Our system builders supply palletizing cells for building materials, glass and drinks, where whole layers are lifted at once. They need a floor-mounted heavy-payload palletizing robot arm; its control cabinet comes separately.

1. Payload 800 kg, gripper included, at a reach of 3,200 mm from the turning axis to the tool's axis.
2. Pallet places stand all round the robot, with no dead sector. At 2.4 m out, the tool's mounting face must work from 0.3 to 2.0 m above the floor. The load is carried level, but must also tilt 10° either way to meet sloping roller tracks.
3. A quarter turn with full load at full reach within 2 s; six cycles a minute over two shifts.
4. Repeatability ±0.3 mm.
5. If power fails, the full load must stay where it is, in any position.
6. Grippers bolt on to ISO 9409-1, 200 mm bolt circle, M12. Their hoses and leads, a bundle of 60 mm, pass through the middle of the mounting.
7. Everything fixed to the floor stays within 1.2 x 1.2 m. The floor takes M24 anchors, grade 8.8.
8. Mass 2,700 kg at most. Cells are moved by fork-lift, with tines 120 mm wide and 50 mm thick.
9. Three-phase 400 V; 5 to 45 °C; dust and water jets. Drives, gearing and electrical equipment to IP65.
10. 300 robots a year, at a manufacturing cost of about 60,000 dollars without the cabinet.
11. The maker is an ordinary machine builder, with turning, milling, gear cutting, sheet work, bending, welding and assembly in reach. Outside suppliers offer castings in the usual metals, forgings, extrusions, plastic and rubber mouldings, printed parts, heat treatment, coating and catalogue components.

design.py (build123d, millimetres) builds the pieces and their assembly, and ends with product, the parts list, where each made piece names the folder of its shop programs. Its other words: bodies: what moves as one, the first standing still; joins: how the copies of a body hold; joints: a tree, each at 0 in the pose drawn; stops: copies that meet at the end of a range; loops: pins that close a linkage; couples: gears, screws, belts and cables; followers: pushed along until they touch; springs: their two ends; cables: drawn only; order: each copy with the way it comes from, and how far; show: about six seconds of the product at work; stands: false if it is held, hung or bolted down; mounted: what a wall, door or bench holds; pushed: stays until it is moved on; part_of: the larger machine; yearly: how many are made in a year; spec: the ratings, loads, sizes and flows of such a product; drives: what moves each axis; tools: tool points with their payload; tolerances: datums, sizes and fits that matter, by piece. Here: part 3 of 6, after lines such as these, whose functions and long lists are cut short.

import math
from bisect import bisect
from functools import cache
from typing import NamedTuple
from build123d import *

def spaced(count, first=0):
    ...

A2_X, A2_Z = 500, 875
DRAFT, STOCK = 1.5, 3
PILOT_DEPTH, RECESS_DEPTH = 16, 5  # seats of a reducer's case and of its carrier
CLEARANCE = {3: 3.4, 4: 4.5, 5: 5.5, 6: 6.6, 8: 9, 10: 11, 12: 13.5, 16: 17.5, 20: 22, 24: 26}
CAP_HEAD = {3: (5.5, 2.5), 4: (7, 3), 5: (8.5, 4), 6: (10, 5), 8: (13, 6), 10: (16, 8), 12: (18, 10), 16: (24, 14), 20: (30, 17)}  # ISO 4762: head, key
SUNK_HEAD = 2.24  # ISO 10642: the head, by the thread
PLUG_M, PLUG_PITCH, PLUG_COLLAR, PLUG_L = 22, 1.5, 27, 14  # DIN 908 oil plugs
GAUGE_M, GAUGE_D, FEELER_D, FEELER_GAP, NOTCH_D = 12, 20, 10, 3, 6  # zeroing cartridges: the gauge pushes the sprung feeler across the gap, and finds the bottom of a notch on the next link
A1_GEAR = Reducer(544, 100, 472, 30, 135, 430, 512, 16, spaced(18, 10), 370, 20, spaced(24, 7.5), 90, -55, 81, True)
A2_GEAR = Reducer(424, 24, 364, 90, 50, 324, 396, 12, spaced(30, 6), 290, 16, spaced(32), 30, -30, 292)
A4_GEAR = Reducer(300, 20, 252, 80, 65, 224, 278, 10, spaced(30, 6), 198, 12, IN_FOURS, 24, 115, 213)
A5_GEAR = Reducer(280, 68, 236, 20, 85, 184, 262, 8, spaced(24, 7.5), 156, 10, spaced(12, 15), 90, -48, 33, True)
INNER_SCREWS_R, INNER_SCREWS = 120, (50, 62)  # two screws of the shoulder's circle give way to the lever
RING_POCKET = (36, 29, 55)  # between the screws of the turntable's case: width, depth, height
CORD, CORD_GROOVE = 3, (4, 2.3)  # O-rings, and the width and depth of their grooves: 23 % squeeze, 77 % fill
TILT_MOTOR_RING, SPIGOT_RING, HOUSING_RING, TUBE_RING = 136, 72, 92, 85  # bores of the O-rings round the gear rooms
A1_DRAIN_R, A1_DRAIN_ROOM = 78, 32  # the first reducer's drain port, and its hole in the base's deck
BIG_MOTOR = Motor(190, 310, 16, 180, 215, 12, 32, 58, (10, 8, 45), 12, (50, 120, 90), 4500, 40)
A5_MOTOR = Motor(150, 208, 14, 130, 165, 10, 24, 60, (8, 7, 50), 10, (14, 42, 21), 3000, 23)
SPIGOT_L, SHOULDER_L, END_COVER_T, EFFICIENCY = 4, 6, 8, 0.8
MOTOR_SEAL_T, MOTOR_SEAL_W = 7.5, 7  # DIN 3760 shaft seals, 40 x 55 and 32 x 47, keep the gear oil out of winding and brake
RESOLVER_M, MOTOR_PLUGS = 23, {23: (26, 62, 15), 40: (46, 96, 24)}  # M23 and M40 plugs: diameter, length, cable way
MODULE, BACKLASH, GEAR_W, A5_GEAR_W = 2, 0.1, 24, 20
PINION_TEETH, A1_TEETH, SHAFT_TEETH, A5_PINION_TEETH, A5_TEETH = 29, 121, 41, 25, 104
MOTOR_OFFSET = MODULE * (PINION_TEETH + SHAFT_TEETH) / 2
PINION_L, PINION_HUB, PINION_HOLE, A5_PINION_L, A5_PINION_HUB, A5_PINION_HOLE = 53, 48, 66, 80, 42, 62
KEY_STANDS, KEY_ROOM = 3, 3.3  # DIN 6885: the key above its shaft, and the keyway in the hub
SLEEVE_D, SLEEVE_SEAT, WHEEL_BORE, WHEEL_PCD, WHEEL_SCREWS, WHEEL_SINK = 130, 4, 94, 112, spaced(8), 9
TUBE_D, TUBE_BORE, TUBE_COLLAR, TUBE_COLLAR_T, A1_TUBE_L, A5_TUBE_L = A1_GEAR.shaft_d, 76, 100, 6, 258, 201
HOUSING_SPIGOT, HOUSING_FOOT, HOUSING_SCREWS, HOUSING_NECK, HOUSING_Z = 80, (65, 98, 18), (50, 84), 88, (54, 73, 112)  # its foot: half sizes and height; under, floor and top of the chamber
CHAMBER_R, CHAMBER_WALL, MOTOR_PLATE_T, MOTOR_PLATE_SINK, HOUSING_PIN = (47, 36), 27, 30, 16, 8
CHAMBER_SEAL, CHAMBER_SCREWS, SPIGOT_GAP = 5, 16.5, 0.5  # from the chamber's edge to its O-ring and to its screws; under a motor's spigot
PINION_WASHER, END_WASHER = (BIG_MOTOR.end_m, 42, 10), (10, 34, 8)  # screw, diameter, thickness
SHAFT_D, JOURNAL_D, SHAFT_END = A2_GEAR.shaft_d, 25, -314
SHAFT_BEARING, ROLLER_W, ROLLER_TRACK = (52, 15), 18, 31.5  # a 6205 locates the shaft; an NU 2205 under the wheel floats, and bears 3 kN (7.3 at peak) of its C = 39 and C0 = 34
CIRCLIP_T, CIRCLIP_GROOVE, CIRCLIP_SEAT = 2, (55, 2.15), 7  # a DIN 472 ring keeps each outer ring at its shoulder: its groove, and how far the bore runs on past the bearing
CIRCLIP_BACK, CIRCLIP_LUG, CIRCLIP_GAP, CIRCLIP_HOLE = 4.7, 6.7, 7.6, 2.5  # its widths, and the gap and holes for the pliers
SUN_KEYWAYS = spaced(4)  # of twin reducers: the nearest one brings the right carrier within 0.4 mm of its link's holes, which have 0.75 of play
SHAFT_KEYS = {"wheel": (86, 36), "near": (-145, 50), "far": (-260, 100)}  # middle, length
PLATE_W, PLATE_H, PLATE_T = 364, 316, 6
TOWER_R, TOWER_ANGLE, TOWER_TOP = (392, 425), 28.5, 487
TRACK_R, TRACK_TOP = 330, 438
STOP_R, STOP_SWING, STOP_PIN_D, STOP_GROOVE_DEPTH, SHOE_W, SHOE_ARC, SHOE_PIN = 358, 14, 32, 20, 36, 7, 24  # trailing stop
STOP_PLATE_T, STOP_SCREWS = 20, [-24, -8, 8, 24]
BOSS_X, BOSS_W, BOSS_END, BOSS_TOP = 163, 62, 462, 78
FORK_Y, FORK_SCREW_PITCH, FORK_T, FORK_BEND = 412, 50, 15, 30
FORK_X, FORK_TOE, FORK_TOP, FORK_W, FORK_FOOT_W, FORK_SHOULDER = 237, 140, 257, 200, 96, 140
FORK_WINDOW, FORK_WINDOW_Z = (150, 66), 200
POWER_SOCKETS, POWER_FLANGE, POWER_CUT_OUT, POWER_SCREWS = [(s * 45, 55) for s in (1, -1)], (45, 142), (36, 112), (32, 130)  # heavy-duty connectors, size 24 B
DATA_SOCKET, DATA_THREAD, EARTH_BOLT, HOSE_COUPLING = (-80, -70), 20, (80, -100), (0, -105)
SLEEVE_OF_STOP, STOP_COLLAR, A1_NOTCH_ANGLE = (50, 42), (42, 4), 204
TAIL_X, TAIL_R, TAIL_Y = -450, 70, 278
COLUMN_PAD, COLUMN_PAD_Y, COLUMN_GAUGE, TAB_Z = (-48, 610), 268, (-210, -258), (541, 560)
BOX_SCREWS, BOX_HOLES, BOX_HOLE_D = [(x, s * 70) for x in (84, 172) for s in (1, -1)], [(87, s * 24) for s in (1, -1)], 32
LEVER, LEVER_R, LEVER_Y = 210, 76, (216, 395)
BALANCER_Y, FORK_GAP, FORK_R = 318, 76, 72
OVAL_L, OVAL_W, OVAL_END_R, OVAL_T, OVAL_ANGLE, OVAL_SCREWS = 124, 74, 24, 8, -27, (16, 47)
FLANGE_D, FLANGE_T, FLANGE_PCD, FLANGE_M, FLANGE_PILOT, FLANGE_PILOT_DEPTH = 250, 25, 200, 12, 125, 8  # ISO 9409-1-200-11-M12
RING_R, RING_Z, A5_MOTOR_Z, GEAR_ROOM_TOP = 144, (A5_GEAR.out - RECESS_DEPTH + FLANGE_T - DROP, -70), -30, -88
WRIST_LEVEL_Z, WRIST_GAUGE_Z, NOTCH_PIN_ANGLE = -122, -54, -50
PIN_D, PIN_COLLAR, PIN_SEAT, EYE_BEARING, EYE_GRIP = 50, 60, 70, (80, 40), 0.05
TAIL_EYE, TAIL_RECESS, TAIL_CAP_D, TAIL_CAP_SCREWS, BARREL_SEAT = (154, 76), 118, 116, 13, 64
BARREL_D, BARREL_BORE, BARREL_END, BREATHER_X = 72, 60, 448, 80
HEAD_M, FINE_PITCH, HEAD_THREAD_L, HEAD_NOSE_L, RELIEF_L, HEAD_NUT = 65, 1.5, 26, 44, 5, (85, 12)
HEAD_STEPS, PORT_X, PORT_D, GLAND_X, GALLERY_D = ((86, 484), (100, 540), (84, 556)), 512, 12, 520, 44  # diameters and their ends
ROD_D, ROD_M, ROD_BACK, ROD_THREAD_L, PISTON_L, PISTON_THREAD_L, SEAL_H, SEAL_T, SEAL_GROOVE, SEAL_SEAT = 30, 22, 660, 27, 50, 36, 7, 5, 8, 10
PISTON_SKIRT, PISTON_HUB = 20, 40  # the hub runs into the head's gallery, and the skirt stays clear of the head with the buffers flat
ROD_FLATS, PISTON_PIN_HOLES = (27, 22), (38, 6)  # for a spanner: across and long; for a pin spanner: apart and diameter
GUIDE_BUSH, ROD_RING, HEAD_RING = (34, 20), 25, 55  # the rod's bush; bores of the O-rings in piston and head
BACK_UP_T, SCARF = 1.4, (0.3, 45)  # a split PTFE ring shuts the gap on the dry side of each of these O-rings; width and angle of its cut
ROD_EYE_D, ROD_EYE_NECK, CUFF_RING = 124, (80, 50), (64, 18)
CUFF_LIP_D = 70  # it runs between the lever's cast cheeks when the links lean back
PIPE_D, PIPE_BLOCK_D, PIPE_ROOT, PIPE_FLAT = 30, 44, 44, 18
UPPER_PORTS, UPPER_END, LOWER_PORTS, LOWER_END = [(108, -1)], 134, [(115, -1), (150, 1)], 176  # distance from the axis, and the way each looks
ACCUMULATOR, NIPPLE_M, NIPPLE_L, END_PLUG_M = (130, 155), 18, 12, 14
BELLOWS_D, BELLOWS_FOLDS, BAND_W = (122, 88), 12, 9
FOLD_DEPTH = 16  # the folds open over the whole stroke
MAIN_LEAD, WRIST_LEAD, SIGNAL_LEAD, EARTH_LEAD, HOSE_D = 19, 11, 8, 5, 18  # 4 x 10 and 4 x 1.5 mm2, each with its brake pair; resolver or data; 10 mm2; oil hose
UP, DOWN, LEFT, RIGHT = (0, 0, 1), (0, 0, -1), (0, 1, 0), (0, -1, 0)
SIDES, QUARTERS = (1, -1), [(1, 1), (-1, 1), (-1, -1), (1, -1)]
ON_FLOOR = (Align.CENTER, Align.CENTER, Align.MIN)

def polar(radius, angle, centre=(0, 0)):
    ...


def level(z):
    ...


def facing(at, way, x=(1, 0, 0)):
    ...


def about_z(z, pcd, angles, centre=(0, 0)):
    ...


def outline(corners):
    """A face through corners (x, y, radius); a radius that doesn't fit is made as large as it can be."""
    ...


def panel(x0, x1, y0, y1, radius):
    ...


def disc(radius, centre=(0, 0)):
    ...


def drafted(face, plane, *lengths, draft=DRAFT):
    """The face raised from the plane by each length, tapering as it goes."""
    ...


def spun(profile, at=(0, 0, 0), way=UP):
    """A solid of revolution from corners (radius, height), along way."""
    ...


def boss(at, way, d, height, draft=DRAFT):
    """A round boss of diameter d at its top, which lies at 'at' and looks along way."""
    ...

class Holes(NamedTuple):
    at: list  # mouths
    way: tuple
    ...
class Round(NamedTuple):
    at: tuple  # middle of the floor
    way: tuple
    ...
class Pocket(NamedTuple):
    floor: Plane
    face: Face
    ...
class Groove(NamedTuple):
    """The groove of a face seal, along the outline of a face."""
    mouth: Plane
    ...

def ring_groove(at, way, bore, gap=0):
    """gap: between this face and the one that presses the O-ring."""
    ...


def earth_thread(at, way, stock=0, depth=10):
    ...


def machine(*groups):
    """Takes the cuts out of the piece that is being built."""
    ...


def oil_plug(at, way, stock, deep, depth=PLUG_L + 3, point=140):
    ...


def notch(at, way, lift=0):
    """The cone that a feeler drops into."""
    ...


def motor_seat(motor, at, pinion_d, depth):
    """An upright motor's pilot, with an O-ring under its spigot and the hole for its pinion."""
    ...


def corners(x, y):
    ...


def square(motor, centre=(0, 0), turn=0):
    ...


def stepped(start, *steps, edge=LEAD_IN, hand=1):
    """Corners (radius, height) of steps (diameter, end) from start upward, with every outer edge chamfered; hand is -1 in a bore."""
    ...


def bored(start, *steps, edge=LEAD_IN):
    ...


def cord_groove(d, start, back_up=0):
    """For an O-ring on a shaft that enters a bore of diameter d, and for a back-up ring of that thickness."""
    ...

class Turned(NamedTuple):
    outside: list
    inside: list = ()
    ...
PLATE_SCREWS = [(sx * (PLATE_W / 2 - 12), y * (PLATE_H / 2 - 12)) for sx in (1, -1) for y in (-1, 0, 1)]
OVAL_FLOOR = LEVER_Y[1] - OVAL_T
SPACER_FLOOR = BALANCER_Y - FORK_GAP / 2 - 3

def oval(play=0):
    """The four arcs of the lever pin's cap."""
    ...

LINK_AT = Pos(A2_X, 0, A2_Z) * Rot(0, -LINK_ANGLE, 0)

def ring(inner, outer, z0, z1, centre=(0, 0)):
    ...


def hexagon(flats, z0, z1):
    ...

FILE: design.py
def shank(m, length):
    return [(0, -length), (m / 2 - 0.5, -length), (m / 2, 0.5 - length), (m / 2, 0)]


@cache
def make_cap_screw(m, length):
    head, key = CAP_HEAD[m]
    with BuildPart() as screw:
        add(spun([*shank(m, length), (head / 2, 0), (head / 2, 0.9 * m), (head / 2 - 0.09 * m, m), (0, m)]))
        add(hexagon(key, 0.45 * m, m), mode=Mode.SUBTRACT)
    return screw.part


def make_countersunk_screw(m, length):
    head = SUNK_HEAD * m
    with BuildPart() as screw:
        add(spun([*shank(m, length)[:3], (m / 2, (m - head) / 2), (head / 2, 0), (0, 0)]))
        add(hexagon(0.6 * m, -0.44 * m, 0), mode=Mode.SUBTRACT)
    return screw.part


def make_hexagon_bolt(m, length, flats, height):
    with BuildPart() as bolt:
        add(hexagon(flats, 0, height))
        add(spun([(0, 0), (flats / 2, 0), (0.6 * flats, 0.2 * height), (0.6 * flats, 0.8 * height), (flats / 2, height), (0, height)]), mode=Mode.INTERSECT)
        add(spun([*shank(m, length), (0, 0)]))
    return bolt.part


@cache
def make_washer(bore, d, thickness):
    with BuildPart() as washer:
        Cylinder(d / 2, thickness, align=ON_FLOOR)
        Hole(bore / 2)
    return washer.part


def make_dowel(d, length):
    with BuildPart() as dowel:
        revolve(Turned(stepped(0, (d, length))).section(), Axis.Z)
    return dowel.part


def make_back_up_ring(bore, d, thickness):
    with BuildPart() as back_up:
        Cylinder(d / 2, thickness, align=ON_FLOOR)
        Hole(bore / 2)
        with Locations((bore / 2, 0, thickness / 2)):
            Box(2 * CORD, SCARF[0], 4 * thickness, rotation=(SCARF[1], 0, 0), mode=Mode.SUBTRACT)
    return back_up.part


def make_circlip():
    r, off_centre = CIRCLIP_GROOVE[0] / 2, CIRCLIP_BACK / 5
    lugs = [polar(r - CIRCLIP_LUG + CIRCLIP_HOLE, 270 + 15 * s) for s in SIDES]
    with BuildPart() as circlip:
        with BuildSketch():
            Circle(r)
            with Locations((0, -off_centre)):
                Circle(r - CIRCLIP_BACK + off_centre, mode=Mode.SUBTRACT)
            with Locations(*lugs):
                Circle(CIRCLIP_HOLE)
                Circle(CIRCLIP_HOLE / 2, mode=Mode.SUBTRACT)
            Rectangle(CIRCLIP_GAP, 2 * r, align=(Align.CENTER, Align.MAX), mode=Mode.SUBTRACT)
        extrude(amount=CIRCLIP_T)
    return circlip.part


@cache
def make_key(width, height, length):
    with BuildPart() as key:
        with BuildSketch():
            SlotOverall(length, width)
        extrude(amount=height)
    return key.part


@cache
def make_o_ring(bore):
    with BuildPart() as seal:
        Torus((bore + CORD) / 2, CORD / 2)
    return seal.part


def make_laid_cord(groove, d):
    """An endless cord, as it lies in its groove."""
    path = groove.face.outer_wire()
    with BuildPart() as seal:
        sweep(Plane(origin=path @ 0, z_dir=path % 0) * disc(d / 2), path)
    return seal.part


@cache
def make_lip_seal(bore, d, width):
    """A radial shaft seal; its open side faces -z, toward the oil, and its lip is drawn as it stands when free."""
    r, outer = bore / 2, d / 2
    with BuildPart() as seal:
        add(spun([(r, 0.15 * width), (r + 2, 0.1 * width), (r + 2.5, width - 2), (outer - 1.6, width - 2), (outer - 1.6, 0), (outer, 0), (outer, width), (r + 1, width), (r, 0.55 * width), (r - 0.8, 0.3 * width)]))
    return seal.part


@cache
def make_u_cup(bore):
    """A hydraulic seal; its lips open to +z."""
    r = bore / 2
    with BuildPart() as seal:
        add(spun([(r + 0.2, 0), (r + SEAL_T - 0.2, 0), (r + SEAL_T + 0.4, SEAL_H), (r + SEAL_T - 1.2, SEAL_H), (r + SEAL_T / 2, SEAL_H / 2), (r + 1.2, SEAL_H), (r - 0.4, SEAL_H)]))
    return seal.part


@cache
def make_race(bore, d, width, outer):
    split_at = bore / 2 + 0.16 * (d - bore)
    track = [(split_at, 0), (split_at, width / 4), (split_at - 1.5, width / 4), (split_at - 1.5, 3 * width / 4), (split_at, 3 * width / 4), (split_at, width)]
    with BuildPart() as race:
        add(spun([(d / 2, width), (d / 2, 0), *((r + 0.04, z + 0.03 * ((z < width / 2) - (z > width / 2)) * (0 < z < width)) for r, z in track)] if outer else [(bore / 2, width), (bore / 2, 0), *track]))
    return race.part


@cache
def make_screw_plug(m, length, collar, height, key):
    with BuildPart() as plug:
        add(spun([*shank(m, length), (collar / 2, 0), (collar / 2, height - 0.6), (collar / 2 - 0.6, height), (0, height)]))
        add(hexagon(key, height - 0.75 * key, height), mode=Mode.SUBTRACT)
    return plug.part

@cache
def make_fitting(m, length, flats, height, *cap):
    """A valve, coupling or gauge on a hexagon; cap: the steps (diameter, end) above it."""
    with BuildPart() as fitting:
        add([spun([*shank(m, length), (0, 0)]), hexagon(flats, 0, height)])
        revolve(Turned(stepped(height, *cap, edge=0.6)).section(), Axis.Z)
    return fitting.part


def make_buffer(d, length, m):
    with BuildPart() as buffer:
        Cylinder(d / 2, length, align=ON_FLOOR)
        fillet(buffer.edges().sort_by(Axis.Z)[-1], 3)
        add(spun([*shank(m, 2 * m), (0, 0)]))
    return buffer.part


def make_gauge_cartridge(feeler):
    """With its cap on, and its feeler drawn back into the guide."""
    with BuildPart() as cartridge:
        add(make_fitting(GAUGE_M, 12, 17, 3, (GAUGE_D, 14)))
        add(spun([(0, -feeler), (2, 2 - feeler), (2, 6 - feeler), (FEELER_D / 2, 6 - feeler), (FEELER_D / 2, -10), (0, -10)]))
    return cartridge.part


def make_hose_nipple():
    with BuildPart() as nipple:
        add(make_fitting(PLUG_M, PLUG_L, 24, 10, (HOSE_D - 5, 44)))
        Hole(4.5)
    return nipple.part


def make_taper_plug():
    with BuildPart() as plug:
        add(spun([*shank(PLUG_M, 10), (0, 0)]))
        add(hexagon(10, -5, 0), mode=Mode.SUBTRACT)
    return plug.part


def make_roller_ring(outer):
    """One ring of a cylindrical roller bearing."""
    r, track = SHAFT_BEARING[0] / 2, ROLLER_TRACK / 2
    with BuildPart() as race:
        add([ring(r - 4, r, 0, ROLLER_W), ring(track + 0.02, r - 4, 3, ROLLER_W - 3)] if outer else ring(JOURNAL_D / 2, track, 0, ROLLER_W))
    return race.part


# ================================================================ bought reducers
class Inside(NamedTuple):
    """What follows from a reducer's catalogue sizes."""
    room: float  # radius of the pin ring
    race: float  # section of the main bearings
    bore: float  # radius of the input gear's bore
    cranks: float  # radius of the cranks' circle
    spur: float  # radius of their gears
    front: float  # height of the back of the output flange
    back: float  # height of the front of the holding flange


def inside(gear):
    room = gear.pilot_d / 2 - 20
    race, bore = round(0.13 * room), gear.shaft_d / 2 + (1 if gear.hollow else 0.02)
    return Inside(room, race, bore, (bore + 10 + room) / 2, (room - bore - 10) / 2 - 0.5, gear.out - 2 * gear.carrier_m - 4, 18 - gear.depth + race)


CRANKS, PILLARS = spaced(3), spaced(3, 60)


def carrier_holes(gear):
    inner = [polar(INNER_SCREWS_R, s * a) for a in INNER_SCREWS for s in SIDES] if gear is A2_GEAR else []
    return [polar(gear.carrier_pcd / 2, a) for a in gear.carrier_angles] + inner


def carrier_thread(gear):
    return round(1.8 * gear.carrier_m)


def face_ring(gear):
    """Bore of the O-ring in the carrier's face."""
    return gear.carrier_pcd - 100 if gear is not A4_GEAR else gear.carrier_pcd - 40


def groove(bore, z0, z1):
    middle = (bore + CORD) / 2
    return ring(middle - CORD_GROOVE[0] / 2, middle + CORD_GROOVE[0] / 2, z0, z1)


@cache
def make_reducer_case(gear):
    i, r, pilot, top = inside(gear), gear.carrier_d / 2, gear.pilot_d / 2 - 0.02, gear.out - 8
    collar, ledge = min(r + 22, gear.case_pcd / 2 - gear.case_m - 2), i.front + (1 if i.room > r else -1)
    back = [(i.room + 0.5, -gear.depth), (pilot - 7, -gear.depth)] if gear.hollow else [(i.room + 0.5, -0.5 - gear.depth), (i.bore + 10, -0.5 - gear.depth), (i.bore + 10, -3 - gear.depth), (pilot - 7, -3 - gear.depth)]
    with BuildPart() as case:
        add(spun([*back, (pilot - 7, 1 - PILOT_DEPTH), (pilot - 1, 1 - PILOT_DEPTH), (pilot, 2 - PILOT_DEPTH), (pilot, 0), (gear.flange_d / 2, 0),
                  (gear.flange_d / 2, gear.flange_t - 1), (gear.flange_d / 2 - 1, gear.flange_t), (collar, gear.flange_t), (collar, top), (r + 7, top), (r + 7, top - 8), (r + 1, top - 8),
                  (r + 1, ledge), (i.room + 0.5, ledge)]))
        add(groove(gear.pilot_d + 4, 0, CORD_GROOVE[1]), mode=Mode.SUBTRACT)
        with Locations(*about_z(0, gear.case_pcd, gear.case_angles)):
            Cylinder(CLEARANCE[gear.case_m] / 2, gear.flange_t, align=ON_FLOOR, mode=Mode.SUBTRACT)
        if gear is A1_GEAR:
            with PolarLocations(gear.flange_d / 2, len(gear.case_angles)), Locations((0, 0, gear.flange_t)):
                Box(2 * RING_POCKET[1], RING_POCKET[0], 2 * RING_POCKET[2], mode=Mode.SUBTRACT)
    return case.part


@cache
def make_reducer_carrier(gear):
    i, r = inside(gear), gear.carrier_d / 2 - 0.02
    seat, rear = i.room - i.race, 14 - gear.depth
    bore = gear.shaft_d / 2 if gear.hollow else 22
    with BuildPart() as carrier:
        add([spun([(bore, i.front - i.race), (seat, i.front - i.race), (seat, i.front), (r, i.front), (r, gear.out - 1), (r - 1, gear.out), (bore, gear.out)]),
             spun([(i.bore + 6.05, rear), (seat + 4, rear), (seat + 4, rear + 4), (seat, rear + 4), (seat, i.back), (i.bore + 6.05, i.back)]),
             *(ring(0, 0.4 * i.spur, i.back, i.front - i.race, polar(i.cranks, a)) for a in PILLARS)])
        add([ring(0, 0.06 * i.room, rear, i.front, polar(i.cranks, a)) for a in CRANKS], mode=Mode.SUBTRACT)
        add(ring(0, TUBE_COLLAR / 2 + 0.5, gear.out - TUBE_COLLAR_T, gear.out) if gear.hollow else groove(face_ring(gear), gear.out - CORD_GROOVE[1], gear.out), mode=Mode.SUBTRACT)
        add([ring(0, gear.carrier_m / 2, gear.out - carrier_thread(gear), gear.out, p) for p in carrier_holes(gear)], mode=Mode.SUBTRACT)
        if gear is A1_GEAR:
            add(oil_plug([(A1_DRAIN_R, 0, gear.out)], UP, 0, gear.out - i.front + i.race).cutters(), mode=Mode.SUBTRACT)
    return carrier.part


@cache
def make_main_bearing(gear):
    i = inside(gear)
    with BuildPart() as bearing:
        add(ring(i.room - i.race + 0.03, i.room + 0.5, 0.03, i.race - 1))
    return bearing.part


@cache
def make_cycloid_disc(gear):
    i = inside(gear)
    with BuildPart() as plate:
        with BuildSketch():
            with Locations((1, 0)):
                Circle(i.room - 1)
            Circle(i.bore + 12, mode=Mode.SUBTRACT)
            with PolarLocations(i.cranks, 3, CRANKS[0]):
                Circle(0.06 * i.room, mode=Mode.SUBTRACT)
            with PolarLocations(i.cranks, 3, PILLARS[0]):
                Circle(0.4 * i.spur + 2, mode=Mode.SUBTRACT)
        extrude(amount=(i.front - i.race - i.back) / 2 - 1)
    return plate.part


@cache
def make_crank(gear):
    i = inside(gear)
    with BuildPart() as crank:
        add(spun([(0, -gear.depth), (i.spur, -gear.depth), (i.spur, 12 - gear.depth), (0.06 * i.room, 12 - gear.depth), (0.06 * i.room, i.front), (0, i.front)]))
    return crank.part


def wheel_threads(gear):
    return [(*polar(WHEEL_PCD / 2, a), gear.reach) for a in WHEEL_SCREWS]


@cache
def make_input_gear(gear):
    """The sun gear, with the sleeve that is driven; a collar keeps it in the holding flange."""
    i, rear = inside(gear), -gear.depth
    sleeve = [(SLEEVE_D / 2 - 0.02, gear.reach), (SLEEVE_D / 2 - 0.02, rear - 1), (i.bore + 10, rear - 1)] if gear.hollow else [(i.bore + 10, rear)]
    journal = [(i.bore + 10, rear + 13.9), (i.bore + 6, rear + 13.9), (i.bore + 6, i.back + 0.1), (i.bore + 10, i.back + 0.1), (i.bore + 10, i.back + 6)]
    end = [(i.bore, i.back + 6)] if gear.hollow else [(21, i.back + 6), (21, gear.reach), (i.bore, gear.reach)]
    with BuildPart() as sun:
        add(spun([(i.bore, sleeve[0][1]), *sleeve, *journal, *end]))
        if gear.hollow:
            add([ring(0, 4, z, z + 16, (x, y)) for x, y, z in wheel_threads(gear)], mode=Mode.SUBTRACT)
        else:
            for angle in (0,) if gear is A4_GEAR else SUN_KEYWAYS:
                extrude(level(rear) * Rot(0, 0, angle) * panel(0, gear.shaft_d / 2 + KEY_ROOM, -4, 4, 0), gear.reach - rear, mode=Mode.SUBTRACT)
    return sun.part


# ================================================================ bought motors
def motor_rooms(motor):
    """Radius of the stator, and the heights where the winding room begins and ends."""
    return motor.frame / 2 - 15, motor.flange_t + 8, round(0.7 * motor.length)


def socket_rise(m):
    return MOTOR_PLUGS[m][0] / 2 + 9


def motor_sockets(motor):
    """The thread of each socket, and where its plug screws on: power and brake, then resolver."""
    return [(m, Pos(motor.frame / 2 + socket_rise(m), 0, motor.length - 50) * Rot(motor.swivel, 0, 0) * Pos(0, s * (MOTOR_PLUGS[m][0] / 2 + 4), 0) * Rot(180, 0, 0) * Pos(0, 0, m / 2 + 2.5))
            for s, m in zip(SIDES, (motor.power_m, RESOLVER_M))]


def octagon(flats, diagonal):
    a, b = flats / 2, diagonal / math.sqrt(2) - flats / 2
    return outline([(sx * x, sy * y, 5) for k, (sx, sy) in enumerate(QUARTERS) for x, y in ((a, b), (b, a))[::-1 if k % 2 else 1]])


@cache
def make_motor_housing(motor):
    half, (r, z0, z1), journal = motor.frame / 2, motor_rooms(motor), motor.shaft_d / 2 + 4
    diagonal = motor.pcd - CAP_HEAD[motor.m][0] - 5
    with BuildPart() as housing:
        extrude(panel(-half, half, -half, half, half - motor.pcd / math.sqrt(8)), motor.flange_t)
        Cylinder(motor.spigot_d / 2 - 0.02, SPIGOT_L, align=(Align.CENTER, Align.CENTER, Align.MAX))
        extrude(octagon(motor.frame - 2, diagonal), 0.62 * motor.length)
        extrude(octagon(motor.frame - 8, diagonal - 4), motor.length - END_COVER_T)
        extrude(octagon(motor.frame - 12, diagonal - 8) if motor is BIG_MOTOR else disc(half - 7), motor.length)  # end cover
        chamfer(housing.edges().group_by(Axis.Z)[-1], 2)
        add([ring(0, 3.5, motor.length - 3, motor.length, polar(half - 16, a)) for a in spaced(4, 22.5)], mode=Mode.SUBTRACT)  # its sunk screws
        for m, socket in motor_sockets(motor):
            add([socket * ring(0, m / 2, -m - 1, 10), (socket * Pos(0, 0, -m / 2 - 2.5)) * boss((0, 0, 0), (1, 0, 0), m - 3, socket_rise(m) + 8, 0)])
        add(spun([(0, -SPIGOT_L), (journal + 0.5, -SPIGOT_L), (journal + 0.5, 4), (journal + 16, 4), (journal + 16, z0), (r, z0), (r, z1), (journal + 16, z1), (journal + 16, z1 + 16), (r - 6, z1 + 16),
                  (r - 6, motor.length - 6), (0, motor.length - 6)]), mode=Mode.SUBTRACT)
        add(ring(0, journal + MOTOR_SEAL_T, -SPIGOT_L, MOTOR_SEAL_W - SPIGOT_L), mode=Mode.SUBTRACT)
        with Locations(*square(motor)):
            Cylinder(CLEARANCE[motor.m] / 2, motor.flange_t, align=ON_FLOOR, mode=Mode.SUBTRACT)
    return housing.part


@cache
def make_stator(motor):
    r, z0, z1 = motor_rooms(motor)
    air = 0.66 * r
    with BuildPart() as stator:
        add(spun([(air + 3, z0 + 2), (r - 5, z0 + 2), (r - 5, z0 + 16), (r, z0 + 16), (r, z1 - 16), (r - 5, z1 - 16), (r - 5, z1 - 2), (air + 3, z1 - 2), (air + 3, z1 - 16), (air, z1 - 16), (air, z0 + 16), (air + 3, z0 + 16)]))
    return stator.part


def motor_key(motor):
    """Where the key lies, in the motor's frame."""
    return facing((motor.shaft_d / 2 + KEY_STANDS - motor.key[1], 0, -(SHOULDER_L + motor.shaft_l) / 2), (1, 0, 0), UP)


@cache
def make_rotor(motor):
    (r, z0, z1), journal = motor_rooms(motor), motor.shaft_d + 8
    with BuildPart() as rotor:
        revolve(Turned(stepped(-motor.shaft_l, (motor.shaft_d, -SHOULDER_L), (journal, z0 - 4), (journal + 8, z0 + 16), (1.32 * r - 1.6, z1 - 16), (journal + 8, z1), (journal, motor.length - 34), (16, motor.length - 10), edge=0.5)).section(), Axis.Z)
        add([ring(0, motor.end_m / 2, -motor.shaft_l, 2.4 * motor.end_m - motor.shaft_l), motor_key(motor) * make_key(*motor.key)], mode=Mode.SUBTRACT)
    return rotor.part


@cache
def make_motor_bearing(motor):
    with BuildPart() as bearing:
        add(ring(motor.shaft_d / 2 + 4.02, motor.shaft_d / 2 + 20, 0, motor.flange_t - 0.05))
    return bearing.part


def make_motor_seal(motor):
    journal = motor.shaft_d + 8
    return make_lip_seal(journal, journal + 2 * MOTOR_SEAL_T, MOTOR_SEAL_W)


@cache
def make_brake(motor):
    r, _, z1 = motor_rooms(motor)
    with BuildPart() as brake:
        add(ring(motor.shaft_d / 2 + 4.3, r - 6, z1 + 16, motor.length - 32))
    return brake.part


@cache
def make_resolver(motor):
    with BuildPart() as resolver:
        add(ring(8.3, 26, motor.length - 28, motor.length - 6))
    return resolver.part


def make_motor_plug(m):
    d, length, way = MOTOR_PLUGS[m]
    with BuildPart() as plug:
        revolve(Turned(stepped(0, (d + 2, 18), (d, length - 12), (d - 4, length)), bored(0, (m, 10), (way, length), edge=0.3)).section(), Axis.Z)
    return plug.part


# ================================================================ spur stages
def tip_d(teeth):
    return MODULE * (teeth + 2)


def tooth_gaps(teeth):
    """The gaps between involute teeth of 20 degrees; the first lies on +x."""
    pitch_r = MODULE * teeth / 2
    base_r, root_r, tip_r = pitch_r * math.cos(math.radians(20)), pitch_r - 1.25 * MODULE, pitch_r + MODULE + 0.2
    involute = lambda r: math.degrees(math.tan(math.acos(base_r / r)) - math.acos(base_r / r))
    flank = [Vector(*polar(r, 90 / teeth + math.degrees(BACKLASH / 2 / pitch_r) + involute(r) - involute(pitch_r))) for r in (max(base_r, root_r + 0.3 * MODULE), pitch_r, tip_r)]
    root = Vector(root_r, flank[0].Y - 0.35 * MODULE)
    half = [Edge.make_tangent_arc(root, (0, 1, 0), flank[0]), Edge.make_three_point_arc(*flank)]
    across = [Edge.make_line(p, (p.X, -p.Y)) for p in (root, flank[2])]
    gap = Face(Wire([*half, *(e.mirror(Plane.XZ) for e in half), *across]))
    return [Rot(0, 0, a) * gap for a in spaced(teeth)]


def cut_teeth(teeth, z0, z1):
    add([Solid.extrude(level(z0) * gap, (0, 0, z1 - z0)) for gap in tooth_gaps(teeth)], mode=Mode.SUBTRACT, clean=False)


def cut_keyway(bore, width, length):
    add(Solid.extrude(panel(0, bore / 2 + KEY_ROOM, -width / 2, width / 2, 0), (0, 0, length)), mode=Mode.SUBTRACT)


PINION = Turned(stepped(0, (PINION_HUB, PINION_L - GEAR_W), (tip_d(PINION_TEETH), PINION_L)), bored(0, (BIG_MOTOR.shaft_d, PINION_L)))
A5_PINION = Turned(stepped(0, (A5_PINION_HUB, A5_PINION_L - A5_GEAR_W), (tip_d(A5_PINION_TEETH), A5_PINION_L)), bored(0, (A5_MOTOR.shaft_d, A5_PINION_L)))
MOTOR_FACE = HOUSING_Z[2] + MOTOR_PLATE_T
WHEEL_TOP = MOTOR_FACE - SHOULDER_L - PINION_L + GEAR_W
WHEEL_FOOT = HOUSING_Z[1] - CIRCLIP_SEAT
WHEEL_L = WHEEL_TOP - WHEEL_FOOT
SHAFT_WHEEL = Turned(stepped(0, (37, 3), (44, WHEEL_L - GEAR_W), (tip_d(SHAFT_TEETH), WHEEL_L)), bored(0, (JOURNAL_D, WHEEL_L)))
BEARING_Z = (-8, WHEEL_FOOT - ROLLER_W)
SPACER_L = BEARING_Z[1] - BEARING_Z[0] - SHAFT_BEARING[1]
BEARING_SPACER = Turned(stepped(0, (33, SPACER_L), edge=0.5), bored(0, (JOURNAL_D + 0.2, SPACER_L), edge=0.5))
THROUGH_SHAFT = Turned(stepped(SHAFT_END, (SHAFT_D, BEARING_Z[0]), (JOURNAL_D, WHEEL_TOP - 0.5)))
SHAFT_THREAD = {"end thread": Holes([(0, 0, WHEEL_TOP - 0.5)], UP, END_WASHER[0], 22, "tap")}
KEY_SEATS = {name: facing(((JOURNAL_D if z > 0 else SHAFT_D) / 2 - 4, 0, z), (1, 0, 0), UP) for name, (z, _) in SHAFT_KEYS.items()}
KEYWAYS = {f"{name} keyway": Pocket(Plane(KEY_SEATS[name]), panel(-length / 2, length / 2, -4, 4, 4), 5) for name, (_, length) in SHAFT_KEYS.items()}


def make_motor_pinion():
    with BuildPart() as pinion:
        revolve(PINION.section(), Axis.Z)
        cut_keyway(BIG_MOTOR.shaft_d, BIG_MOTOR.key[0], PINION_L)
        cut_teeth(PINION_TEETH, PINION_L - GEAR_W, PINION_L)
    return pinion.part


def make_flange_pinion():
    with BuildPart() as pinion:
        revolve(A5_PINION.section(), Axis.Z)
        cut_keyway(A5_MOTOR.shaft_d, A5_MOTOR.key[0], A5_PINION_L)
        cut_teeth(A5_PINION_TEETH, A5_PINION_L - A5_GEAR_W, A5_PINION_L)
    return pinion.part


def make_shaft_wheel():
    with BuildPart() as wheel:
        revolve(SHAFT_WHEEL.section(), Axis.Z)
        cut_keyway(JOURNAL_D, 8, WHEEL_L)
        cut_teeth(SHAFT_TEETH, WHEEL_L - GEAR_W, WHEEL_L)
    return wheel.part


def centre_wheel(teeth, width):
    """The blank of a wheel on the sleeve of a hollow reducer, and its screw holes."""
    blank = Turned(stepped(0, (tip_d(teeth), width)), bored(0, (SLEEVE_D, SLEEVE_SEAT), (WHEEL_BORE, width - WHEEL_SINK), (SLEEVE_D + 2, width)))
    return blank, {"screw holes": Holes(about_z(width - WHEEL_SINK, WHEEL_PCD, WHEEL_SCREWS), UP, CLEARANCE[8], width - WHEEL_SINK - SLEEVE_SEAT + 1)}


def make_centre_wheel(teeth, width):
    blank, holes = centre_wheel(teeth, width)
    with BuildPart() as wheel:
        revolve(blank.section(), Axis.Z)
        machine(holes)
        cut_teeth(teeth, 0, width)
    return wheel.part


def make_turntable_wheel():
    return make_centre_wheel(A1_TEETH, GEAR_W)


def make_flange_wheel():
    return make_centre_wheel(A5_TEETH, A5_GEAR_W)


def make_through_shaft():
    with BuildPart() as shaft:
        revolve(THROUGH_SHAFT.section(), Axis.Z)
        machine(KEYWAYS, SHAFT_THREAD)
    return shaft.part


def end_washer(m, d, thickness):
    """Thick enough to bear its countersunk screw across a gear's bore."""
    hole, sink = CLEARANCE[m] / 2, SUNK_HEAD * m / 2
    return Turned(stepped(0, (d, thickness), edge=0.5), [(hole, 0), (hole, thickness - sink + hole), (sink, thickness)])


def make_pinion_washer():
    with BuildPart() as washer:
        revolve(end_washer(*PINION_WASHER).section(), Axis.Z)
    return washer.part


def make_end_washer():
    with BuildPart() as washer:
        revolve(end_washer(*END_WASHER).section(), Axis.Z)
    return washer.part


def make_bearing_spacer():
    with BuildPart() as spacer:
        revolve(BEARING_SPACER.section(), Axis.Z)
    return spacer.part


TUBE_SEAT, TUBE_TRACK, TUBE_GROOVE = (TUBE_D + 0.08, 36), TUBE_D - 0.05, cord_groove(TUBE_D, 12)
TUBE_NOTCH = {"notch": notch((-TUBE_D / 2, 0, WRIST_GAUGE_Z - RING_Z[0] + A5_GEAR.out), (-1, 0, 0))}


def cable_tube(length):
    return Turned(stepped(0, (TUBE_COLLAR, TUBE_COLLAR_T), TUBE_SEAT, (TUBE_TRACK, length)), bored(0, (TUBE_BORE, length), edge=1.5), [TUBE_GROOVE])


def make_cable_tube(length, *cuts):
    with BuildPart() as tube:
        revolve(cable_tube(length).section(), Axis.Z)
        machine(*cuts)
    return tube.part


def make_turntable_tube():
    return make_cable_tube(A1_TUBE_L)


def make_wrist_tube():
    return make_cable_tube(A5_TUBE_L, TUBE_NOTCH)


# ---------------------------------------------------------------- housing of the shoulder's and the elbow's spur stage; +x points to the motor
def hull(r0, r1):
    """The outline round a circle on the shaft and one on the motor."""
    angle = math.degrees(math.acos((r0 - r1) / MOTOR_OFFSET))
    near, far = [polar(r0, a) for a in (angle, 180, -angle)], [polar(r1, a, (MOTOR_OFFSET, 0)) for a in (-angle, 0, angle)]
    return Face(Wire([Edge.make_three_point_arc(*near), Edge.make_line(near[2], far[0]), Edge.make_three_point_arc(*far), Edge.make_line(far[2], near[0])]))


WALL_R = [r + CHAMBER_SCREWS for r in CHAMBER_R]
PLATE_BOLTS = [polar(WALL_R[0], a) for a in (75, 145, 215, 285)] + [polar(WALL_R[1], a, (MOTOR_OFFSET, 0)) for a in (55, -55)]
PLATE_PINS = [(-WALL_R[0], 0), (MOTOR_OFFSET + WALL_R[1], 0)]
SPIGOT_END = BEARING_Z[0] - CIRCLIP_SEAT
HOUSING_UNDER = {
    "foot": Round((0, 0, 0), DOWN, 260, STOCK + 2 - SPIGOT_END, HOUSING_SPIGOT - 0.04),
    "spigot end": Round((0, 0, SPIGOT_END), DOWN, HOUSING_SPIGOT + 10, STOCK + 1, 30),
    "lower bearing seat": Round((0, 0, BEARING_Z[0] + SHAFT_BEARING[1]), DOWN, SHAFT_BEARING[0] - 0.02, SHAFT_BEARING[1] + CIRCLIP_SEAT, fit=True),
    "circlip groove": Round((0, 0, BEARING_Z[0]), DOWN, *CIRCLIP_GROOVE),
    "screw holes": Holes([(*p, 0) for p in corners(*HOUSING_SCREWS)], DOWN, CLEARANCE[12], HOUSING_FOOT[2] + 2),
    "O-ring groove": ring_groove((0, 0, 0), DOWN, HOUSING_RING),
}
HOUSING_ABOVE = {
    "joint face": Round((MOTOR_OFFSET / 2, 0, HOUSING_Z[2]), UP, 230, STOCK + 1),
    "chamber": Pocket(level(HOUSING_Z[1]), hull(*CHAMBER_R), HOUSING_Z[2] - HOUSING_Z[1]),
    "upper bearing seat": Round((0, 0, BEARING_Z[1]), UP, SHAFT_BEARING[0] - 0.02, ROLLER_W + CIRCLIP_SEAT, fit=True),
    "circlip groove": Round((0, 0, WHEEL_FOOT), UP, *CIRCLIP_GROOVE),
    "room for the pinion's washer": Round((MOTOR_OFFSET, 0, HOUSING_Z[1] - 3), UP, PINION_WASHER[1] + 6, 3),
    "O-ring groove": Groove(level(HOUSING_Z[2]), hull(*(r + CHAMBER_SEAL for r in CHAMBER_R))),
    "plate threads": Holes([(*p, HOUSING_Z[2]) for p in PLATE_BOLTS], UP, 10, 20, "tap"),
    "dowel holes": Holes([(*p, HOUSING_Z[2]) for p in PLATE_PINS], UP, HOUSING_PIN, 14, "ream"),
    "screw seats": Holes([(*p, HOUSING_FOOT[2] - 1) for p in corners(*HOUSING_SCREWS)], UP, 0, 0, seat=(20, 2)),
}
MOTOR_PLATE_ABOVE = {
    **motor_seat(BIG_MOTOR, (MOTOR_OFFSET, 0, MOTOR_PLATE_T), PINION_HOLE, MOTOR_PLATE_T + 0.5),
    "motor threads": Holes([(*p, MOTOR_PLATE_T) for p in square(BIG_MOTOR, (MOTOR_OFFSET, 0))], UP, 12, 20, "tap", deep=MOTOR_PLATE_T + 0.5),
    "screw holes": Holes([(*p, MOTOR_PLATE_T - MOTOR_PLATE_SINK) for p in PLATE_BOLTS], UP, CLEARANCE[10], MOTOR_PLATE_T - MOTOR_PLATE_SINK + 0.5, seat=(18, MOTOR_PLATE_SINK)),
}
MOTOR_PLATE_UNDER = {"room for the end washer": Round((0, 0, 6), DOWN, END_WASHER[1] + 6, 6), "dowel holes": Holes([(*p, 0) for p in PLATE_PINS], DOWN, HOUSING_PIN, 13, "ream")}


def gear_housing_outside():
    x, y, foot = HOUSING_FOOT
    with BuildPart() as housing:
        add(drafted(panel(-x, x, -y, y, 14), level(foot), -foot - STOCK))
        add(boss((0, 0, SPIGOT_END - STOCK), DOWN, HOUSING_SPIGOT + 2 * STOCK, 2 - SPIGOT_END))
        add(spun([(0, foot), (HOUSING_NECK / 2 + 6, foot), (HOUSING_NECK / 2, foot + 6), (HOUSING_NECK / 2, HOUSING_Z[0] - 6), (HOUSING_NECK / 2 + 6, HOUSING_Z[0]), (0, HOUSING_Z[0])]))
        add(drafted(hull(*(r + CHAMBER_WALL + 1 for r in CHAMBER_R)), level(HOUSING_Z[0]), HOUSING_Z[2] + STOCK - HOUSING_Z[0]))
    return housing.part


def gear_housing_room():
    with BuildPart() as room:
        extrude(level(HOUSING_Z[1] + STOCK) * hull(*(r - STOCK for r in CHAMBER_R)), HOUSING_Z[2] + 24 - HOUSING_Z[1])
        add(ring(0, SHAFT_BEARING[0] / 2 - STOCK, -40, HOUSING_Z[2]))
    return room.part


def make_gear_housing():
    with BuildPart() as housing:
        add(gear_housing_outside())
        add(gear_housing_room(), mode=Mode.SUBTRACT)
        machine(HOUSING_UNDER, HOUSING_ABOVE)
    return housing.part


def motor_plate_outline():
    half = BIG_MOTOR.frame / 2
    near, rear = MOTOR_OFFSET - half, -CHAMBER_R[0] - CHAMBER_WALL
    return outline([(MOTOR_OFFSET + half, -half, 19), (MOTOR_OFFSET + half, half, 19), (near, half, 19), (rear, 40, 40), (rear, -40, 40), (near, -half, 19)])


def make_motor_plate():
    with BuildPart() as plate:
        extrude(motor_plate_outline(), MOTOR_PLATE_T)
        machine(MOTOR_PLATE_ABOVE, MOTOR_PLATE_UNDER)
    return plate.part


# ---------------------------------------------------------------- tool flange: z = 0 is the tool's face
FLANGE = Turned(stepped(0, (FLANGE_D, FLANGE_T), edge=1.5), bored(0, (FLANGE_PILOT, FLANGE_PILOT_DEPTH), (TUBE_BORE + 4, FLANGE_T - RECESS_DEPTH), (A5_GEAR.carrier_d, FLANGE_T)))
FLANGE_HOLES = {
    "tool threads": Holes(about_z(0, FLANGE_PCD, spaced(12)[1:]), DOWN, FLANGE_M, 16, "tap", deep=FLANGE_T + 0.5),
    "dowel hole": Holes([(FLANGE_PCD / 2, 0, 0)], DOWN, FLANGE_M, 14, "ream"),
    "carrier screw holes": Holes(about_z(11, A5_GEAR.carrier_pcd, A5_GEAR.carrier_angles), DOWN, CLEARANCE[10], 10, seat=(17, 11)),
}


def make_tool_flange():
    with BuildPart() as flange:
        revolve(FLANGE.section(), Axis.Z)
        machine(FLANGE_HOLES)
    return flange.part


# ================================================================ counterbalance; each piece is drawn about z, and z runs along the cylinder unless it sits on a pin
LEVER_PIN = (LINK_AT * Pos(0, 0, LEVER)).position
SPAN = math.hypot(LEVER_PIN.X - TAIL_X, LEVER_PIN.Z - A2_Z)  # from pin to pin, as drawn
BEARING_D, BEARING_W = EYE_BEARING
RECESS_Z = BEARING_W / 2 + 2
TAIL_EYE_BLANK = Turned(stepped(-TAIL_EYE[1] / 2, (TAIL_EYE[0], TAIL_EYE[1] / 2), edge=3), bored(-TAIL_EYE[1] / 2, (TAIL_RECESS, -RECESS_Z), (BEARING_D - EYE_GRIP, RECESS_Z), (TAIL_RECESS, TAIL_EYE[1] / 2)))
TAIL_EYE_FRONT = {"barrel seat": Round((BARREL_SEAT, 0, 0), (1, 0, 0), BARREL_D + 0.2, TAIL_EYE[0] / 2 - BARREL_SEAT + 1)}
TAIL_EYE_TOP = {"grease thread": Holes([(0, TAIL_EYE[0] / 2 - 1, 0)], LEFT, 8, 9, "tap", (12, 2), 1, deep=TAIL_EYE[0] / 2 - BEARING_D / 2)}
BORE_END, HEAD_START, HEAD_END = BARREL_END - HEAD_THREAD_L - RELIEF_L, BARREL_END - HEAD_NOSE_L, HEAD_STEPS[-1][1]
BARREL = Turned(stepped(BARREL_SEAT, (BARREL_D, BARREL_END), edge=1.3), bored(BARREL_SEAT, (BARREL_BORE, BORE_END), (HEAD_M, BARREL_END), edge=1.2),
                [(HEAD_M + 0.5, HEAD_M, BORE_END, BORE_END + RELIEF_L)])
BARREL_VENT = {"breather thread": Holes([(BARREL_D / 2 - 0.8, 0, BREATHER_X)], (1, 0, 0), 8, 8, "tap", (13, 1), 1, deep=12)}
HEAD_GROOVE, SEAL_FLOOR = cord_groove(BARREL_BORE, HEAD_START + 3, BACK_UP_T), GLAND_X + SEAL_SEAT  # the oil presses the rod's seal onto the floor of its seat
HEAD_SHOULDER = BARREL_END + HEAD_NUT[1] + 2 + RELIEF_L
HEAD_RELIEF = HEAD_M - 2.4, HEAD_M, HEAD_SHOULDER - RELIEF_L, HEAD_SHOULDER
HEAD = Turned(stepped(HEAD_START, (BARREL_BORE - 0.08, BARREL_END - HEAD_THREAD_L), (HEAD_M, HEAD_SHOULDER), *HEAD_STEPS, edge=1.2),
              bored(HEAD_START, (GALLERY_D, GLAND_X), (ROD_D + 2 * SEAL_T, SEAL_FLOOR), (ROD_D + 0.2, HEAD_END - GUIDE_BUSH[1]), (GUIDE_BUSH[0], HEAD_END)), [HEAD_GROOVE, HEAD_RELIEF])
HEAD_PORTS = {s: {"port": Holes([(s * PIPE_ROOT, 0, PORT_X)], (s, 0, 0), PORT_D, PIPE_ROOT - GALLERY_D / 2 + 3, seat=(PIPE_D + 0.2, 7))} for s in SIDES}
ROD_SHOULDER = -ROD_EYE_NECK[0] - CUFF_RING[1]
PISTON_SEAT, PISTON_GROOVE = PISTON_THREAD_L - ROD_BACK, (PISTON_SKIRT - SEAL_GROOVE) / 2
ROD_RELIEFS, ROD_GROOVE = [(ROD_M - 2.4, ROD_M, z, z + RELIEF_L) for z in (PISTON_SEAT - RELIEF_L, ROD_SHOULDER)], cord_groove(ROD_D, PISTON_SEAT + 4, BACK_UP_T)
ROD = Turned(stepped(-ROD_BACK, (ROD_M, PISTON_SEAT), (ROD_D - 0.05, ROD_SHOULDER), (ROD_M, ROD_THREAD_L - ROD_EYE_NECK[0]), edge=1.3), grooves=[*ROD_RELIEFS, ROD_GROOVE])
PISTON = Turned(stepped(0, (BARREL_BORE - 0.1, PISTON_SKIRT), (PISTON_HUB, PISTON_L), edge=1), bored(0, (ROD_M, PISTON_THREAD_L), (ROD_D, PISTON_L)), [(BARREL_BORE - 2 * SEAL_T, BARREL_BORE, PISTON_GROOVE, PISTON_GROOVE + SEAL_GROOVE)])
ROD_SPANNER = {s: {"flat": Pocket(Plane(origin=(s * ROD_FLATS[0] / 2, 0, ROD_SHOULDER - 6), x_dir=DOWN, z_dir=(s, 0, 0)), panel(0, ROD_FLATS[1], -ROD_D / 2, ROD_D / 2, 7), 2)} for s in SIDES}
PISTON_SPANNER = {"pin holes": Holes(about_z(0, PISTON_PIN_HOLES[0], spaced(2)), DOWN, PISTON_PIN_HOLES[1], 6, point=118)}
CUFF = Turned(stepped(0, (CUFF_RING[0], CUFF_RING[1] - 2), (CUFF_LIP_D, CUFF_RING[1]), edge=0.5), bored(0, (ROD_M + 0.5, CUFF_RING[1]), edge=0.3))
ROD_EYE_BORE = {"bearing seat": Round((0, 0, -BEARING_W / 2 - 0.5), UP, BEARING_D - EYE_GRIP, BEARING_W + 0.5, fit=True)}
ROD_EYE_THREAD = {"rod thread": Holes([(-ROD_EYE_NECK[0], 0, 0)], (-1, 0, 0), ROD_M, ROD_THREAD_L + 2.5, "tap", pitch=FINE_PITCH, deep=ROD_THREAD_L + 5)}
PIN_RISE = BALANCER_Y - BEARING_W / 2 - TAIL_Y
TAIL_SHANK = PIN_D + 0.07
TAIL_PIN = Turned(stepped(-PIN_SEAT, (TAIL_SHANK, 0), (PIN_COLLAR, PIN_RISE), (PIN_D, PIN_RISE + BEARING_W - 0.5)))
TAIL_PIN_THREADS = {"cap threads": Holes([(s * TAIL_CAP_SCREWS, 0, PIN_RISE + BEARING_W - 0.5) for s in SIDES], UP, 10, 22, "tap")}
TAIL_CAP_T = (TAIL_EYE[1] - BEARING_W) / 2 - 6
TAIL_CAP = Turned(stepped(0, (PIN_COLLAR, 3), (TAIL_CAP_D, TAIL_CAP_T)))
TAIL_CAP_HOLES = {"screw holes": Holes([(s * TAIL_CAP_SCREWS, 0, TAIL_CAP_T) for s in SIDES], UP, CLEARANCE[10], TAIL_CAP_T + 0.5)}
LEVER_PIN_L, LEVER_PIN_STEP = OVAL_FLOOR - LEVER_Y[0], BALANCER_Y + BEARING_W / 2 - OVAL_FLOOR
LEVER_PIN_BLANK = Turned(stepped(-LEVER_PIN_L, (PIN_D - 0.02, LEVER_PIN_STEP), (PIN_COLLAR - 0.02, 0)))
LEVER_PIN_THREADS = {"cap threads": Holes([(s * OVAL_SCREWS[0], 0, 0) for s in SIDES], UP, 10, 22, "tap")}
LEVER_SPACER_L = BALANCER_Y - BEARING_W / 2 - SPACER_FLOOR
LEVER_SPACER = Turned(stepped(0, (PIN_COLLAR - 0.1, LEVER_SPACER_L), edge=0.5), bored(0, (PIN_D + 0.1, LEVER_SPACER_L), edge=0.5))
OVAL_HOLES = {"screw holes": Holes([(s * x, 0, OVAL_T) for x in OVAL_SCREWS for s in SIDES], UP, CLEARANCE[10], OVAL_T + 0.5, sink=SUNK_HEAD * 10)}

def manifold(ports, end):
    """A pipe from the head, thick where the accumulators screw in: its blank, the thread in its end, and its ports."""
    first = ports[0][0] - 22
    blank = Turned(stepped(PIPE_ROOT, (PIPE_D, first), (PIPE_BLOCK_D, end), edge=1.5), bored(PIPE_ROOT, (END_PLUG_M - 1.5, end), edge=0.3))
    thread = {"end thread": Holes([(0, 0, end)], UP, END_PLUG_M, 15, "tap", pitch=1.5, deep=16)}
    return blank, thread, [{"port": Holes([(way * PIPE_FLAT, 0, z)], (way, 0, 0), NIPPLE_M, 12.5, "tap", (30, 5), 1.5, deep=18)} for z, way in ports]


def make_manifold(ports, end):
    blank, thread, cuts = manifold(ports, end)
    with BuildPart() as pipe:
        revolve(blank.section(), Axis.Z)
        machine(thread, *cuts)
    return pipe.part


def make_upper_manifold():
    return make_manifold(UPPER_PORTS, UPPER_END)


def make_lower_manifold():
    return make_manifold(LOWER_PORTS, LOWER_END)


def make_tail_eye():
    with BuildPart() as eye:
        revolve(TAIL_EYE_BLANK.section(), Axis.Z)
        machine(TAIL_EYE_FRONT, TAIL_EYE_TOP)
    return eye.part


def make_barrel():
    with BuildPart() as barrel:
        revolve(BARREL.section(), Axis.Z)
        machine(BARREL_VENT)
    return barrel.part


def make_cylinder_head():
    with BuildPart() as head:
        revolve(HEAD.section(), Axis.Z)
        machine(*HEAD_PORTS.values())
    return head.part


def make_piston_rod():
    """z = 0 is the lever's pin."""
    with BuildPart() as rod:
        revolve(ROD.section(), Axis.Z)
        machine(*ROD_SPANNER.values())
    return rod.part


def make_piston():
    with BuildPart() as piston:
        revolve(PISTON.section(), Axis.Z)
        machine(PISTON_SPANNER)
    return piston.part


def make_head_nut():
    d, width = HEAD_NUT
    with BuildPart() as nut:
        revolve(Turned(stepped(0, (d, width), edge=1.5), bored(0, (HEAD_M, width), edge=0.5)).section(), Axis.Z)
        with PolarLocations(d / 2, 4, 45):
            Box(6, 7, 2 * width, mode=Mode.SUBTRACT)
    return nut.part


def make_cuff_ring():
    with BuildPart() as cuff:
        revolve(CUFF.section(), Axis.Z)
    return cuff.part


def rod_eye_outline():
    reach, width = ROD_EYE_NECK
    corner, r = (-reach, width / 2), ROD_EYE_D / 2
    touch = math.degrees(math.atan2(corner[1], corner[0]) - math.acos(r / math.hypot(*corner)))
    return Face(Wire([Edge.make_three_point_arc(polar(r, -touch), (r, 0), polar(r, touch)), *Wire.make_polygon([polar(r, touch), corner, (-reach, -width / 2), polar(r, -touch)], close=False).edges()]))


def make_rod_eye():
    with BuildPart() as eye:
        extrude(rod_eye_outline(), BEARING_W / 2, both=True)
        machine(ROD_EYE_BORE, ROD_EYE_THREAD)
    return eye.part


def make_tail_pin():
    with BuildPart() as pin:
        revolve(TAIL_PIN.section(), Axis.Z)
        machine(TAIL_PIN_THREADS)
    return pin.part


def make_tail_cap():
    with BuildPart() as cap:
        revolve(TAIL_CAP.section(), Axis.Z)
        machine(TAIL_CAP_HOLES)
    return cap.part


def make_lever_pin():
    with BuildPart() as pin:
        revolve(LEVER_PIN_BLANK.section(), Axis.Z)
        machine(LEVER_PIN_THREADS)
    return pin.part


def make_lever_spacer():
    with BuildPart() as spacer:
        revolve(LEVER_SPACER.section(), Axis.Z)
    return spacer.part


def make_lever_cap():
    with BuildPart() as cap:
        extrude(oval(), OVAL_T)
        machine(OVAL_HOLES)
    return cap.part


def make_accumulator():
    """A welded diaphragm accumulator; z = 0 is the face of its oil port."""
    (d, length), neck, wall = ACCUMULATOR, 13, 4.5
    with BuildPart() as vessel:
        with BuildSketch(Plane.XZ):
            add(outline([(0, neck, 0), (d / 2, neck, 56), (d / 2, neck + length, 56), (0, neck + length, 0)]))
            add([panel(0, 16, 0, neck + 3, 0), panel(0, 14, neck + length - 3, neck + length + 20, 0), panel(d / 2 - 2, d / 2 + 0.8, neck + length / 2 - 3, neck + length / 2 + 3, 0.7)])
            add(outline([(0, neck + wall, 0), (d / 2 - wall, neck + wall, 56 - wall), (d / 2 - wall, neck + length - wall, 56 - wall), (0, neck + length - wall, 0)]), mode=Mode.SUBTRACT)
            add([panel(0, NIPPLE_M / 2, 0, 14, 0), panel(0, 5, 0, neck + 10, 0)], mode=Mode.SUBTRACT)
        revolve(axis=Axis.Z)
    return vessel.part


def make_nipple():
    with BuildPart() as nipple:
        add(hexagon(24, 0, NIPPLE_L))
        revolve(Turned(stepped(-10, (NIPPLE_M, NIPPLE_L + 12))).section(), Axis.Z)
        Hole(5)
    return nipple.part


BELLOWS_L = SPAN - ROD_EYE_NECK[0] - 2 - HEAD_STEPS[1][1]
CUFFS = [(HEAD_STEPS[2][0] / 2 - 0.1, 0), (CUFF_RING[0] / 2 - 0.1, BELLOWS_L - 2 - BAND_W)]  # seat's radius, and where each band clamp is set


def make_bellows():
    pitch = (BELLOWS_L - 36) / BELLOWS_FOLDS
    crests = [max(BELLOWS_D[0] / 2 - 4.5 * abs(k - 2), BELLOWS_D[1] / 2 + 3 - k / 4) for k in range(BELLOWS_FOLDS)]
    folds = [p for k, r in enumerate(crests) for p in ((r - 2.5 - FOLD_DEPTH, 18 + k * pitch), (r - 2.5, 18 + (k + 0.5) * pitch))]
    skin = [(CUFFS[0][0], 0), (CUFFS[0][0], 16), *folds, (CUFFS[1][0], BELLOWS_L - 16), (CUFFS[1][0], BELLOWS_L)]
    with BuildPart() as bellows:
        add(spun(skin + [(r + 2.5, z) for r, z in skin[::-1]]))
    return bellows.part


@cache
def make_band_clamp(seat):
    with BuildPart() as band:
        add(ring(seat + 2.3, seat + 3.3, 2, 2 + BAND_W))
        add(boss((seat + 7, 12, 2 + BAND_W / 2), LEFT, 8.6, 24, 0))
    return band.part


# ================================================================ on the base
FORK_K = 0.43  # place of the neutral fibre in the bend
FORK_HOLES = {"screw holes": Holes([(0, s * FORK_SCREW_PITCH / 2, FORK_T) for s in SIDES], UP, CLEARANCE[16], FORK_T + 1)}


def fork_upright():
    """The bracket's upright in y and z, down to where the bend begins."""
    root, foot, half = FORK_T + FORK_BEND, FORK_FOOT_W / 2, FORK_W / 2
    rows = [(foot, root, 0), (foot, root + 8, 6), (half, FORK_SHOULDER - BOSS_TOP + 12, 20), (half, FORK_TOP - BOSS_TOP, 20)]
    window = Pos(0, FORK_WINDOW_Z - BOSS_TOP) * panel(-FORK_WINDOW[0] / 2, FORK_WINDOW[0] / 2, -FORK_WINDOW[1] / 2, FORK_WINDOW[1] / 2, 10)
    return outline(rows + [(-y, z, r) for y, z, r in rows[::-1]]) - window


def fork_foot():
    """The bracket's foot, up to where the bend begins; x = 0 is its screws."""
    start = FORK_X - BOSS_X - FORK_T - FORK_BEND
    return outline([(FORK_TOE - BOSS_X, -FORK_FOOT_W / 2, 10), (start, -FORK_FOOT_W / 2, 0), (start, FORK_FOOT_W / 2, 0), (FORK_TOE - BOSS_X, FORK_FOOT_W / 2, 10)])


def make_fork_bracket():
    outside = FORK_X - BOSS_X
    with BuildPart() as bracket:
        extrude(fork_foot(), FORK_T, dir=UP)
        revolve(Plane.YZ.offset(outside - FORK_T - FORK_BEND) * panel(-FORK_FOOT_W / 2, FORK_FOOT_W / 2, 0, FORK_T, 0), Axis((outside - FORK_T - FORK_BEND, 0, FORK_T + FORK_BEND), RIGHT), 90)
        extrude(Plane.YZ.offset(outside) * fork_upright(), FORK_T, dir=(-1, 0, 0))
        machine(FORK_HOLES)
    return bracket.part


POWER_THREADS = [(u + x, w + y) for u, w in POWER_SOCKETS for x, y in corners(POWER_SCREWS[0] / 2, POWER_SCREWS[1] / 2)]
CONNECTOR_THREADS = {"connector threads": Holes([(*p, PLATE_T) for p in POWER_THREADS], UP, 4, PLATE_T + 2, "tap"), "earth thread": earth_thread((*EARTH_BOLT, PLATE_T), UP, depth=PLATE_T + 2),
                     "coupling thread": Holes([(*HOSE_COUPLING, PLATE_T)], UP, NIPPLE_M, PLATE_T + 3, "tap", pitch=1.5)}


def connector_plate_outline():
    cut_outs = [Pos(*p) * panel(-POWER_CUT_OUT[0] / 2, POWER_CUT_OUT[0] / 2, -POWER_CUT_OUT[1] / 2, POWER_CUT_OUT[1] / 2, 3) for p in POWER_SOCKETS]
    return panel(-PLATE_W / 2, PLATE_W / 2, -PLATE_H / 2, PLATE_H / 2, 14) - [*cut_outs, disc(DATA_THREAD / 2 + 0.2, DATA_SOCKET), *(disc(CLEARANCE[6] / 2, p) for p in PLATE_SCREWS)]


def make_connector_plate():
    with BuildPart() as plate:
        extrude(connector_plate_outline(), PLATE_T, dir=UP)
        machine(CONNECTOR_THREADS)
    return plate.part


def make_power_socket():
    (w, h), (cw, ch) = POWER_FLANGE, POWER_CUT_OUT
    with BuildPart() as socket:
        extrude(panel(-w / 2, w / 2, -h / 2, h / 2, 5), 4)
        extrude(panel(-w / 2 + 1, w / 2 - 1, -ch / 2 - 4, ch / 2 + 4, 5), 29)
        extrude(panel(-cw / 2 + 1, cw / 2 - 1, -ch / 2 + 1, ch / 2 - 1, 3), -16)
        extrude(level(18) * panel(-cw / 2 + 1, cw / 2 - 1, -ch / 2 + 1, ch / 2 - 1, 3), 11, mode=Mode.SUBTRACT)
        with Locations(*corners(POWER_SCREWS[0] / 2, POWER_SCREWS[1] / 2)):
            Hole(CLEARANCE[4] / 2)
    return socket.part


@cache
def make_grommet():
    r = BOX_HOLE_D / 2
    with BuildPart() as grommet:
        add(spun([(0, -16), (r - 1, -16), (r + 0.1, -14), (r + 0.1, 0), (r + 2.5, 0), (r + 2.5, 2), (0, 2)]))
        add([ring(0, SIGNAL_LEAD / 2, -16, 2, at) for at in GROMMET_WAYS], mode=Mode.SUBTRACT)
    return grommet.part


def make_round_socket(thread, flange, height):
    with BuildPart() as socket:
        revolve(Turned(stepped(-12, (thread, 0), (flange, 4), (flange - 3, height), edge=0.4)).section(), Axis.Z)
        add(ring(thread / 4, thread / 2 - 2, height - 8, height), mode=Mode.SUBTRACT)
    return socket.part


def make_panel_nut():
    with BuildPart() as nut:
        add(hexagon(DATA_THREAD + 4, 0, 3))
        Hole(DATA_THREAD / 2)
    return nut.part


# ---------------------------------------------------------------- trailing stop of the first axis
SHOE_T, SHOE_TOP = STOP_GROOVE_DEPTH + 2, TRACK_TOP + 2
SHOE_HOLE = {"pin hole": Holes([(-STOP_R, 0, 0)], UP, SHOE_PIN, SHOE_T + 0.5, "ream")}
STOP_SHANK = SHOE_PIN + 0.04
STOP_PIN = Turned(stepped(1 - SHOE_T, (STOP_SHANK, 0), STOP_COLLAR, (STOP_PIN_D, TOWER_TOP + STOP_PLATE_T - SHOE_TOP)))
STOP_PLATE_HOLES = {"screw holes": Holes(about_z(STOP_PLATE_T, sum(TOWER_R), [180 + a for a in STOP_SCREWS]), UP, CLEARANCE[12], STOP_PLATE_T + 0.5),
                    "notch": notch((*polar(math.hypot(*COLUMN_GAUGE), A1_NOTCH_ANGLE), STOP_PLATE_T), UP)}
